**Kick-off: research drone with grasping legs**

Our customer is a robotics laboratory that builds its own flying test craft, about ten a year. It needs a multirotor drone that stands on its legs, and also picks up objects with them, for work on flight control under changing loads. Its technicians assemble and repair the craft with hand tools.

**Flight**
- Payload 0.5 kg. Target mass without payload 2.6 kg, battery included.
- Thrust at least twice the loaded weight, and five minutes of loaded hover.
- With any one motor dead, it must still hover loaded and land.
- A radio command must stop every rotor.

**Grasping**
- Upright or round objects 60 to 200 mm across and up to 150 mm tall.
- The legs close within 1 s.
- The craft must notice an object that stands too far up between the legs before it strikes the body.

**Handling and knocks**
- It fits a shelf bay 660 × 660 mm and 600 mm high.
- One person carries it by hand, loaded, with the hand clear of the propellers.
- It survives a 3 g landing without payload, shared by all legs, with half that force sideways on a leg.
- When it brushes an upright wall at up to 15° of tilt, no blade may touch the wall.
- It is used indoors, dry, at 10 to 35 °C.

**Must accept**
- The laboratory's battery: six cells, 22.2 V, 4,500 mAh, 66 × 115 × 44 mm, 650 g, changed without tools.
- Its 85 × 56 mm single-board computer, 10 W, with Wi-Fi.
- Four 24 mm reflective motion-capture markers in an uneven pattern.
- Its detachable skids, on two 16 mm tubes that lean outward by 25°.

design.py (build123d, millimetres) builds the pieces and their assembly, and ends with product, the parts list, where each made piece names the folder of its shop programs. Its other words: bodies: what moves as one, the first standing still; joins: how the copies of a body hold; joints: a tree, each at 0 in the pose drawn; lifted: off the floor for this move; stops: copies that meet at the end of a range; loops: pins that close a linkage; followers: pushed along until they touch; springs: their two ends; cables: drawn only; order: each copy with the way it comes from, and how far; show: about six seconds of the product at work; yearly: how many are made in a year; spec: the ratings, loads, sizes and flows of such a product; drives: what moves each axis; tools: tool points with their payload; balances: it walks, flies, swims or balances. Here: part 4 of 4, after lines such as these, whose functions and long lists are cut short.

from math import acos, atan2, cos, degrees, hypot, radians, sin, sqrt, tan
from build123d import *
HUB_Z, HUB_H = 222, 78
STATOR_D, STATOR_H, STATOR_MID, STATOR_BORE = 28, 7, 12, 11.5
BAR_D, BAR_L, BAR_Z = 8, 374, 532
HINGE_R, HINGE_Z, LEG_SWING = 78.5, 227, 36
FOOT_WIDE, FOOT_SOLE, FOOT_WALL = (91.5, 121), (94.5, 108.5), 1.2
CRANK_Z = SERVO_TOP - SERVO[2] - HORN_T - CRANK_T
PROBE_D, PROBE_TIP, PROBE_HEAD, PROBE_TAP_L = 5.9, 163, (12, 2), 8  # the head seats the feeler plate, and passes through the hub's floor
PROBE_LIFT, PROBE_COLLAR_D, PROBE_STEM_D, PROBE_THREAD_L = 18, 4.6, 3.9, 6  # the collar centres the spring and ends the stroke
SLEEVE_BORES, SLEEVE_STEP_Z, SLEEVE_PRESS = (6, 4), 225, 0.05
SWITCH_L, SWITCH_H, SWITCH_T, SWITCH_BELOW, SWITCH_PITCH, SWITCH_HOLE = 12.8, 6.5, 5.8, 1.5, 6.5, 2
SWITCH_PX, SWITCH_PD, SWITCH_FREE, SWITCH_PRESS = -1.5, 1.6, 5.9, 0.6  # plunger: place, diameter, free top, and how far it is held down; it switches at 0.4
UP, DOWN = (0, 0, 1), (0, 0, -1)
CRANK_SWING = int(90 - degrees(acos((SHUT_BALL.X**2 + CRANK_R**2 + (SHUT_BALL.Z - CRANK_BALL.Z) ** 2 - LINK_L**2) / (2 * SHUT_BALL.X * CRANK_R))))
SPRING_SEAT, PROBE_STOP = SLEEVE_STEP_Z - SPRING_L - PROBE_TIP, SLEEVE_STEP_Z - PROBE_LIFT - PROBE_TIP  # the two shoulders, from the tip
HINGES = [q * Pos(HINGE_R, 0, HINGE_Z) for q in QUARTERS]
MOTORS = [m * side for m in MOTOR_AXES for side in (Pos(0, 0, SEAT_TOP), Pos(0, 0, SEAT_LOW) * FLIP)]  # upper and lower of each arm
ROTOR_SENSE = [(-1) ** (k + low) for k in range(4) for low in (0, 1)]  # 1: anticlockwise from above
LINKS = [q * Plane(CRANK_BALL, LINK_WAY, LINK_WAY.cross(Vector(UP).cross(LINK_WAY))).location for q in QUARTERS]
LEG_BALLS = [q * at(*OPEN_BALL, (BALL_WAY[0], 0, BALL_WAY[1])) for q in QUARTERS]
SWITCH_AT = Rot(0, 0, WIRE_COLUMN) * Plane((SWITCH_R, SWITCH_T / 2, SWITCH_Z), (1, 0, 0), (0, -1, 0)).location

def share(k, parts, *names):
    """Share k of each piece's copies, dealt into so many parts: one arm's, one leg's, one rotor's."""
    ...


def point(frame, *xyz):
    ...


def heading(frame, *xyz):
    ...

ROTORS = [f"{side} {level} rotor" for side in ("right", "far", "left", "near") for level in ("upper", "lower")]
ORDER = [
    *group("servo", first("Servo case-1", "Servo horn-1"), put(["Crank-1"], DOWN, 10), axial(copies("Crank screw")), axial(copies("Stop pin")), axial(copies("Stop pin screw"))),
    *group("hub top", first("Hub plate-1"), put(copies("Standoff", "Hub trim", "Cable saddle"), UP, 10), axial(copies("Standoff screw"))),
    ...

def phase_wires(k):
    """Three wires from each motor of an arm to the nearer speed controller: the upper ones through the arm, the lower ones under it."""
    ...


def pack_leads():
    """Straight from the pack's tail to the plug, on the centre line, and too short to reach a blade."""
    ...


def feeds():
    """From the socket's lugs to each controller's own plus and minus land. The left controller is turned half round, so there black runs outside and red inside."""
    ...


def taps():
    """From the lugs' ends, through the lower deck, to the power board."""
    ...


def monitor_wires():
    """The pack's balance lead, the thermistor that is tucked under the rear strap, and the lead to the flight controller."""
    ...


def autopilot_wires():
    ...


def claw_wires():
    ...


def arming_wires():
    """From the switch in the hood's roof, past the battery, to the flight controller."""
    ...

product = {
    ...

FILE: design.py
    "joints": [
        *[{"name": rotor, "type": "hinge", "on": "airframe", "moves": rotor, "at": point(MOTORS[n], 0, 0, STATOR_MID), "axis": [0, 0, ROTOR_SENSE[n]]} for n, rotor in enumerate(ROTORS)],
        {"name": "claw", "type": "hinge", "on": "airframe", "moves": "crank", "at": [0, 0, CRANK_Z], "axis": list(DOWN), "range": [0, CRANK_SWING], "lifted": True},
        *[{"name": f"leg {k + 1}", "type": "hinge", "on": "airframe", "moves": f"leg {k + 1}", "at": point(HINGES[k], 0, 0, 0), "axis": heading(HINGES[k], 0, 1, 0),
           "range": [0, LEG_SWING], "lifted": True} for k in range(4)],
        *[{"name": f"link {k + 1}", "type": "ball", "on": "crank", "moves": f"link {k + 1}", "at": point(LINKS[k], 0, 0, 0), "axis": list(UP)} for k in range(4)],
        {"name": "probe", "type": "slide", "on": "airframe", "moves": "probe", "at": [0, 0, HUB_Z], "axis": list(UP), "range": [0, PROBE_LIFT]},
        {"name": "switch", "type": "slide", "on": "airframe", "moves": "switch plunger", "at": point(SWITCH_AT, SWITCH_PX, SWITCH_FREE, SWITCH_T / 2), "axis": list(UP), "range": [0, SWITCH_PRESS]},
    ],
    "loops": [{"between": [f"link {k + 1}", f"leg {k + 1}"], "type": "ball", "at": point(LEG_BALLS[k], 0, 0, 0), "axis": list(UP)} for k in range(4)],
    "followers": [{"joint": "switch", "between": ["Switch plunger-1", "Probe disc-1"], "toward": 1}],
    "springs": [{"copy": "Probe spring-1", "from": ["probe", [0, 0, PROBE_TIP + SPRING_SEAT]], "to": ["airframe", [0, 0, SLEEVE_STEP_Z]]}],
    "stops": [
        *[{"joint": f"leg {k + 1}", "at": 0, "between": [f"Leg root-{k + 1}", f"Truss-{k + 1}"]} for k in range(4)],
        {"joint": "claw", "at": CRANK_SWING, "between": ["Stop pin-1", "Servo case-1"]},
        {"joint": "probe", "at": 0, "between": ["Probe disc-1", "Probe guide-1"]},
        {"joint": "probe", "at": PROBE_LIFT, "between": ["Probe-1", "Probe sleeve-1"]},
    ],
    "drives": [
        *[{"joint": rotor, "by": [f"Motor stator-{n + 1}", f"Motor bell-{n + 1}"], "rated": 0.1, "peak": 0.28, "speed": 120000} for n, rotor in enumerate(ROTORS)],
        {"joint": "claw", "by": ["Servo case-1", "Servo horn-1"], "rated": 1.4, "peak": 4.1, "speed": 270},
    ],
    "tools": [{"on": "Foot-1", "at": point(HINGES[0], FOOT_SOLE[0], 0, 15 - HINGE_Z), "payload_kg": 0.5}],  # cradled on the four feet, or held by their rubber

    # 22.2 V (25.2 full): battery (337 A), 8 AWG, anti-spark plug (170 A, 350 A for 10 s), a 10 AWG pair to each four-channel speed controller (220 A).
    #   36 A in hover with the payload, 120 A for 76 N of thrust against 34 N of weight, 304 A with all eight motors at their peak. No fuse lies in this path: it would stop every rotor.
    # Rotors: three 18 AWG phase wires each, from a 55 A channel, 38 A peak; position from back-EMF, no brakes or encoders.
    # Flight controller: an eight-way lead to each speed controller (supply, four motor signals, current sensor, telemetry); it holds the pack to 170 A after ten seconds.
    #   Its 5 V, 1 A output feeds receiver and telemetry radio.
    # Power board: 18 AWG from the socket's lugs. 5 V 2 A: its fused converter, red and black to the computer's plug, which also takes the serial lead from the flight controller.
    # 12 V 3 A: fused outlet of the power board, regulator, yellow and black to the claw board, which makes its own 3.3 V and hears the flight controller by I2C.
    # Claw servo (2.3 A stalled; driver and encoder inside): three-way bus lead from the claw board, which caps it at 2.5 N m and takes the grip from its current and angle.
    # Probe switch: two wires to the claw board's input; it tells of a tall object, or one pushed into the claw, before that meets the hub.
    # Cells: the monitor reads each one by the balance lead, and the pack's heat; at 3.5 V or 60 C it sounds, and the flight controller lands. Nothing cuts the pack off in flight.
    # Stop: the receiver's kill channel disarms all eight channels, and a lost link lands the craft; the battery plug is the isolator.
    # Arming switch: two wires to the flight controller, which starts no rotor while it is off, and ignores it in flight.
    "cables": [*[wire for k in range(4) for wire in phase_wires(k)], *pack_leads(), *feeds(), *taps(), *monitor_wires(), *autopilot_wires(), *claw_wires(), *arming_wires()],
    "order": ORDER,
    "show": [
        {"move": {rotor: 720 for rotor in ROTORS}, "seconds": 1.5, "steady": True},
        {"move": {"probe": PROBE_LIFT, **{rotor: 1080 for rotor in ROTORS}}, "seconds": 0.5, "steady": True},
        {"move": {"claw": CRANK_SWING, **{rotor: 2160 for rotor in ROTORS}}, "seconds": 1.5, "steady": True},
        {"move": {rotor: 2880 for rotor in ROTORS}, "seconds": 1, "steady": True},
        {"move": {"claw": 0, "probe": 0, **{rotor: 3960 for rotor in ROTORS}}, "seconds": 1.5, "steady": True},
    ],
    "spec": {
        "grams": 2600,
        "size": [596, 590, 540],
        "volts": 22.2,
        # A quarter of the servo's rated torque for each leg. The payload, upright-sided and held by rubber at a friction of 0.7, asks 1.75 N of each toe, or 430 N mm of each leg.
        "work": [{"drive": "claw", "by": "motor", "out": "leg 1", "travel": 35, "newtons": 430, "rated": 350}],
        "loads": [
            *[{"on": copy, "newtons": 20, "way": list(UP)} for copy in share(0, 4, "Motor base")],  # full thrust of one pair
            {"on": "Foot-1", "newtons": 22, "way": list(UP)},  # a 3 g landing on four feet
            {"on": "Foot-1", "newtons": 11, "way": [0, 1, 0]},  # drifting sideways as it lands
            {"on": "Crossbar-1", "newtons": 35, "way": list(UP), "at": [0, 0, BAR_Z]},  # carried by the bar, with its payload
        ],
    },
}
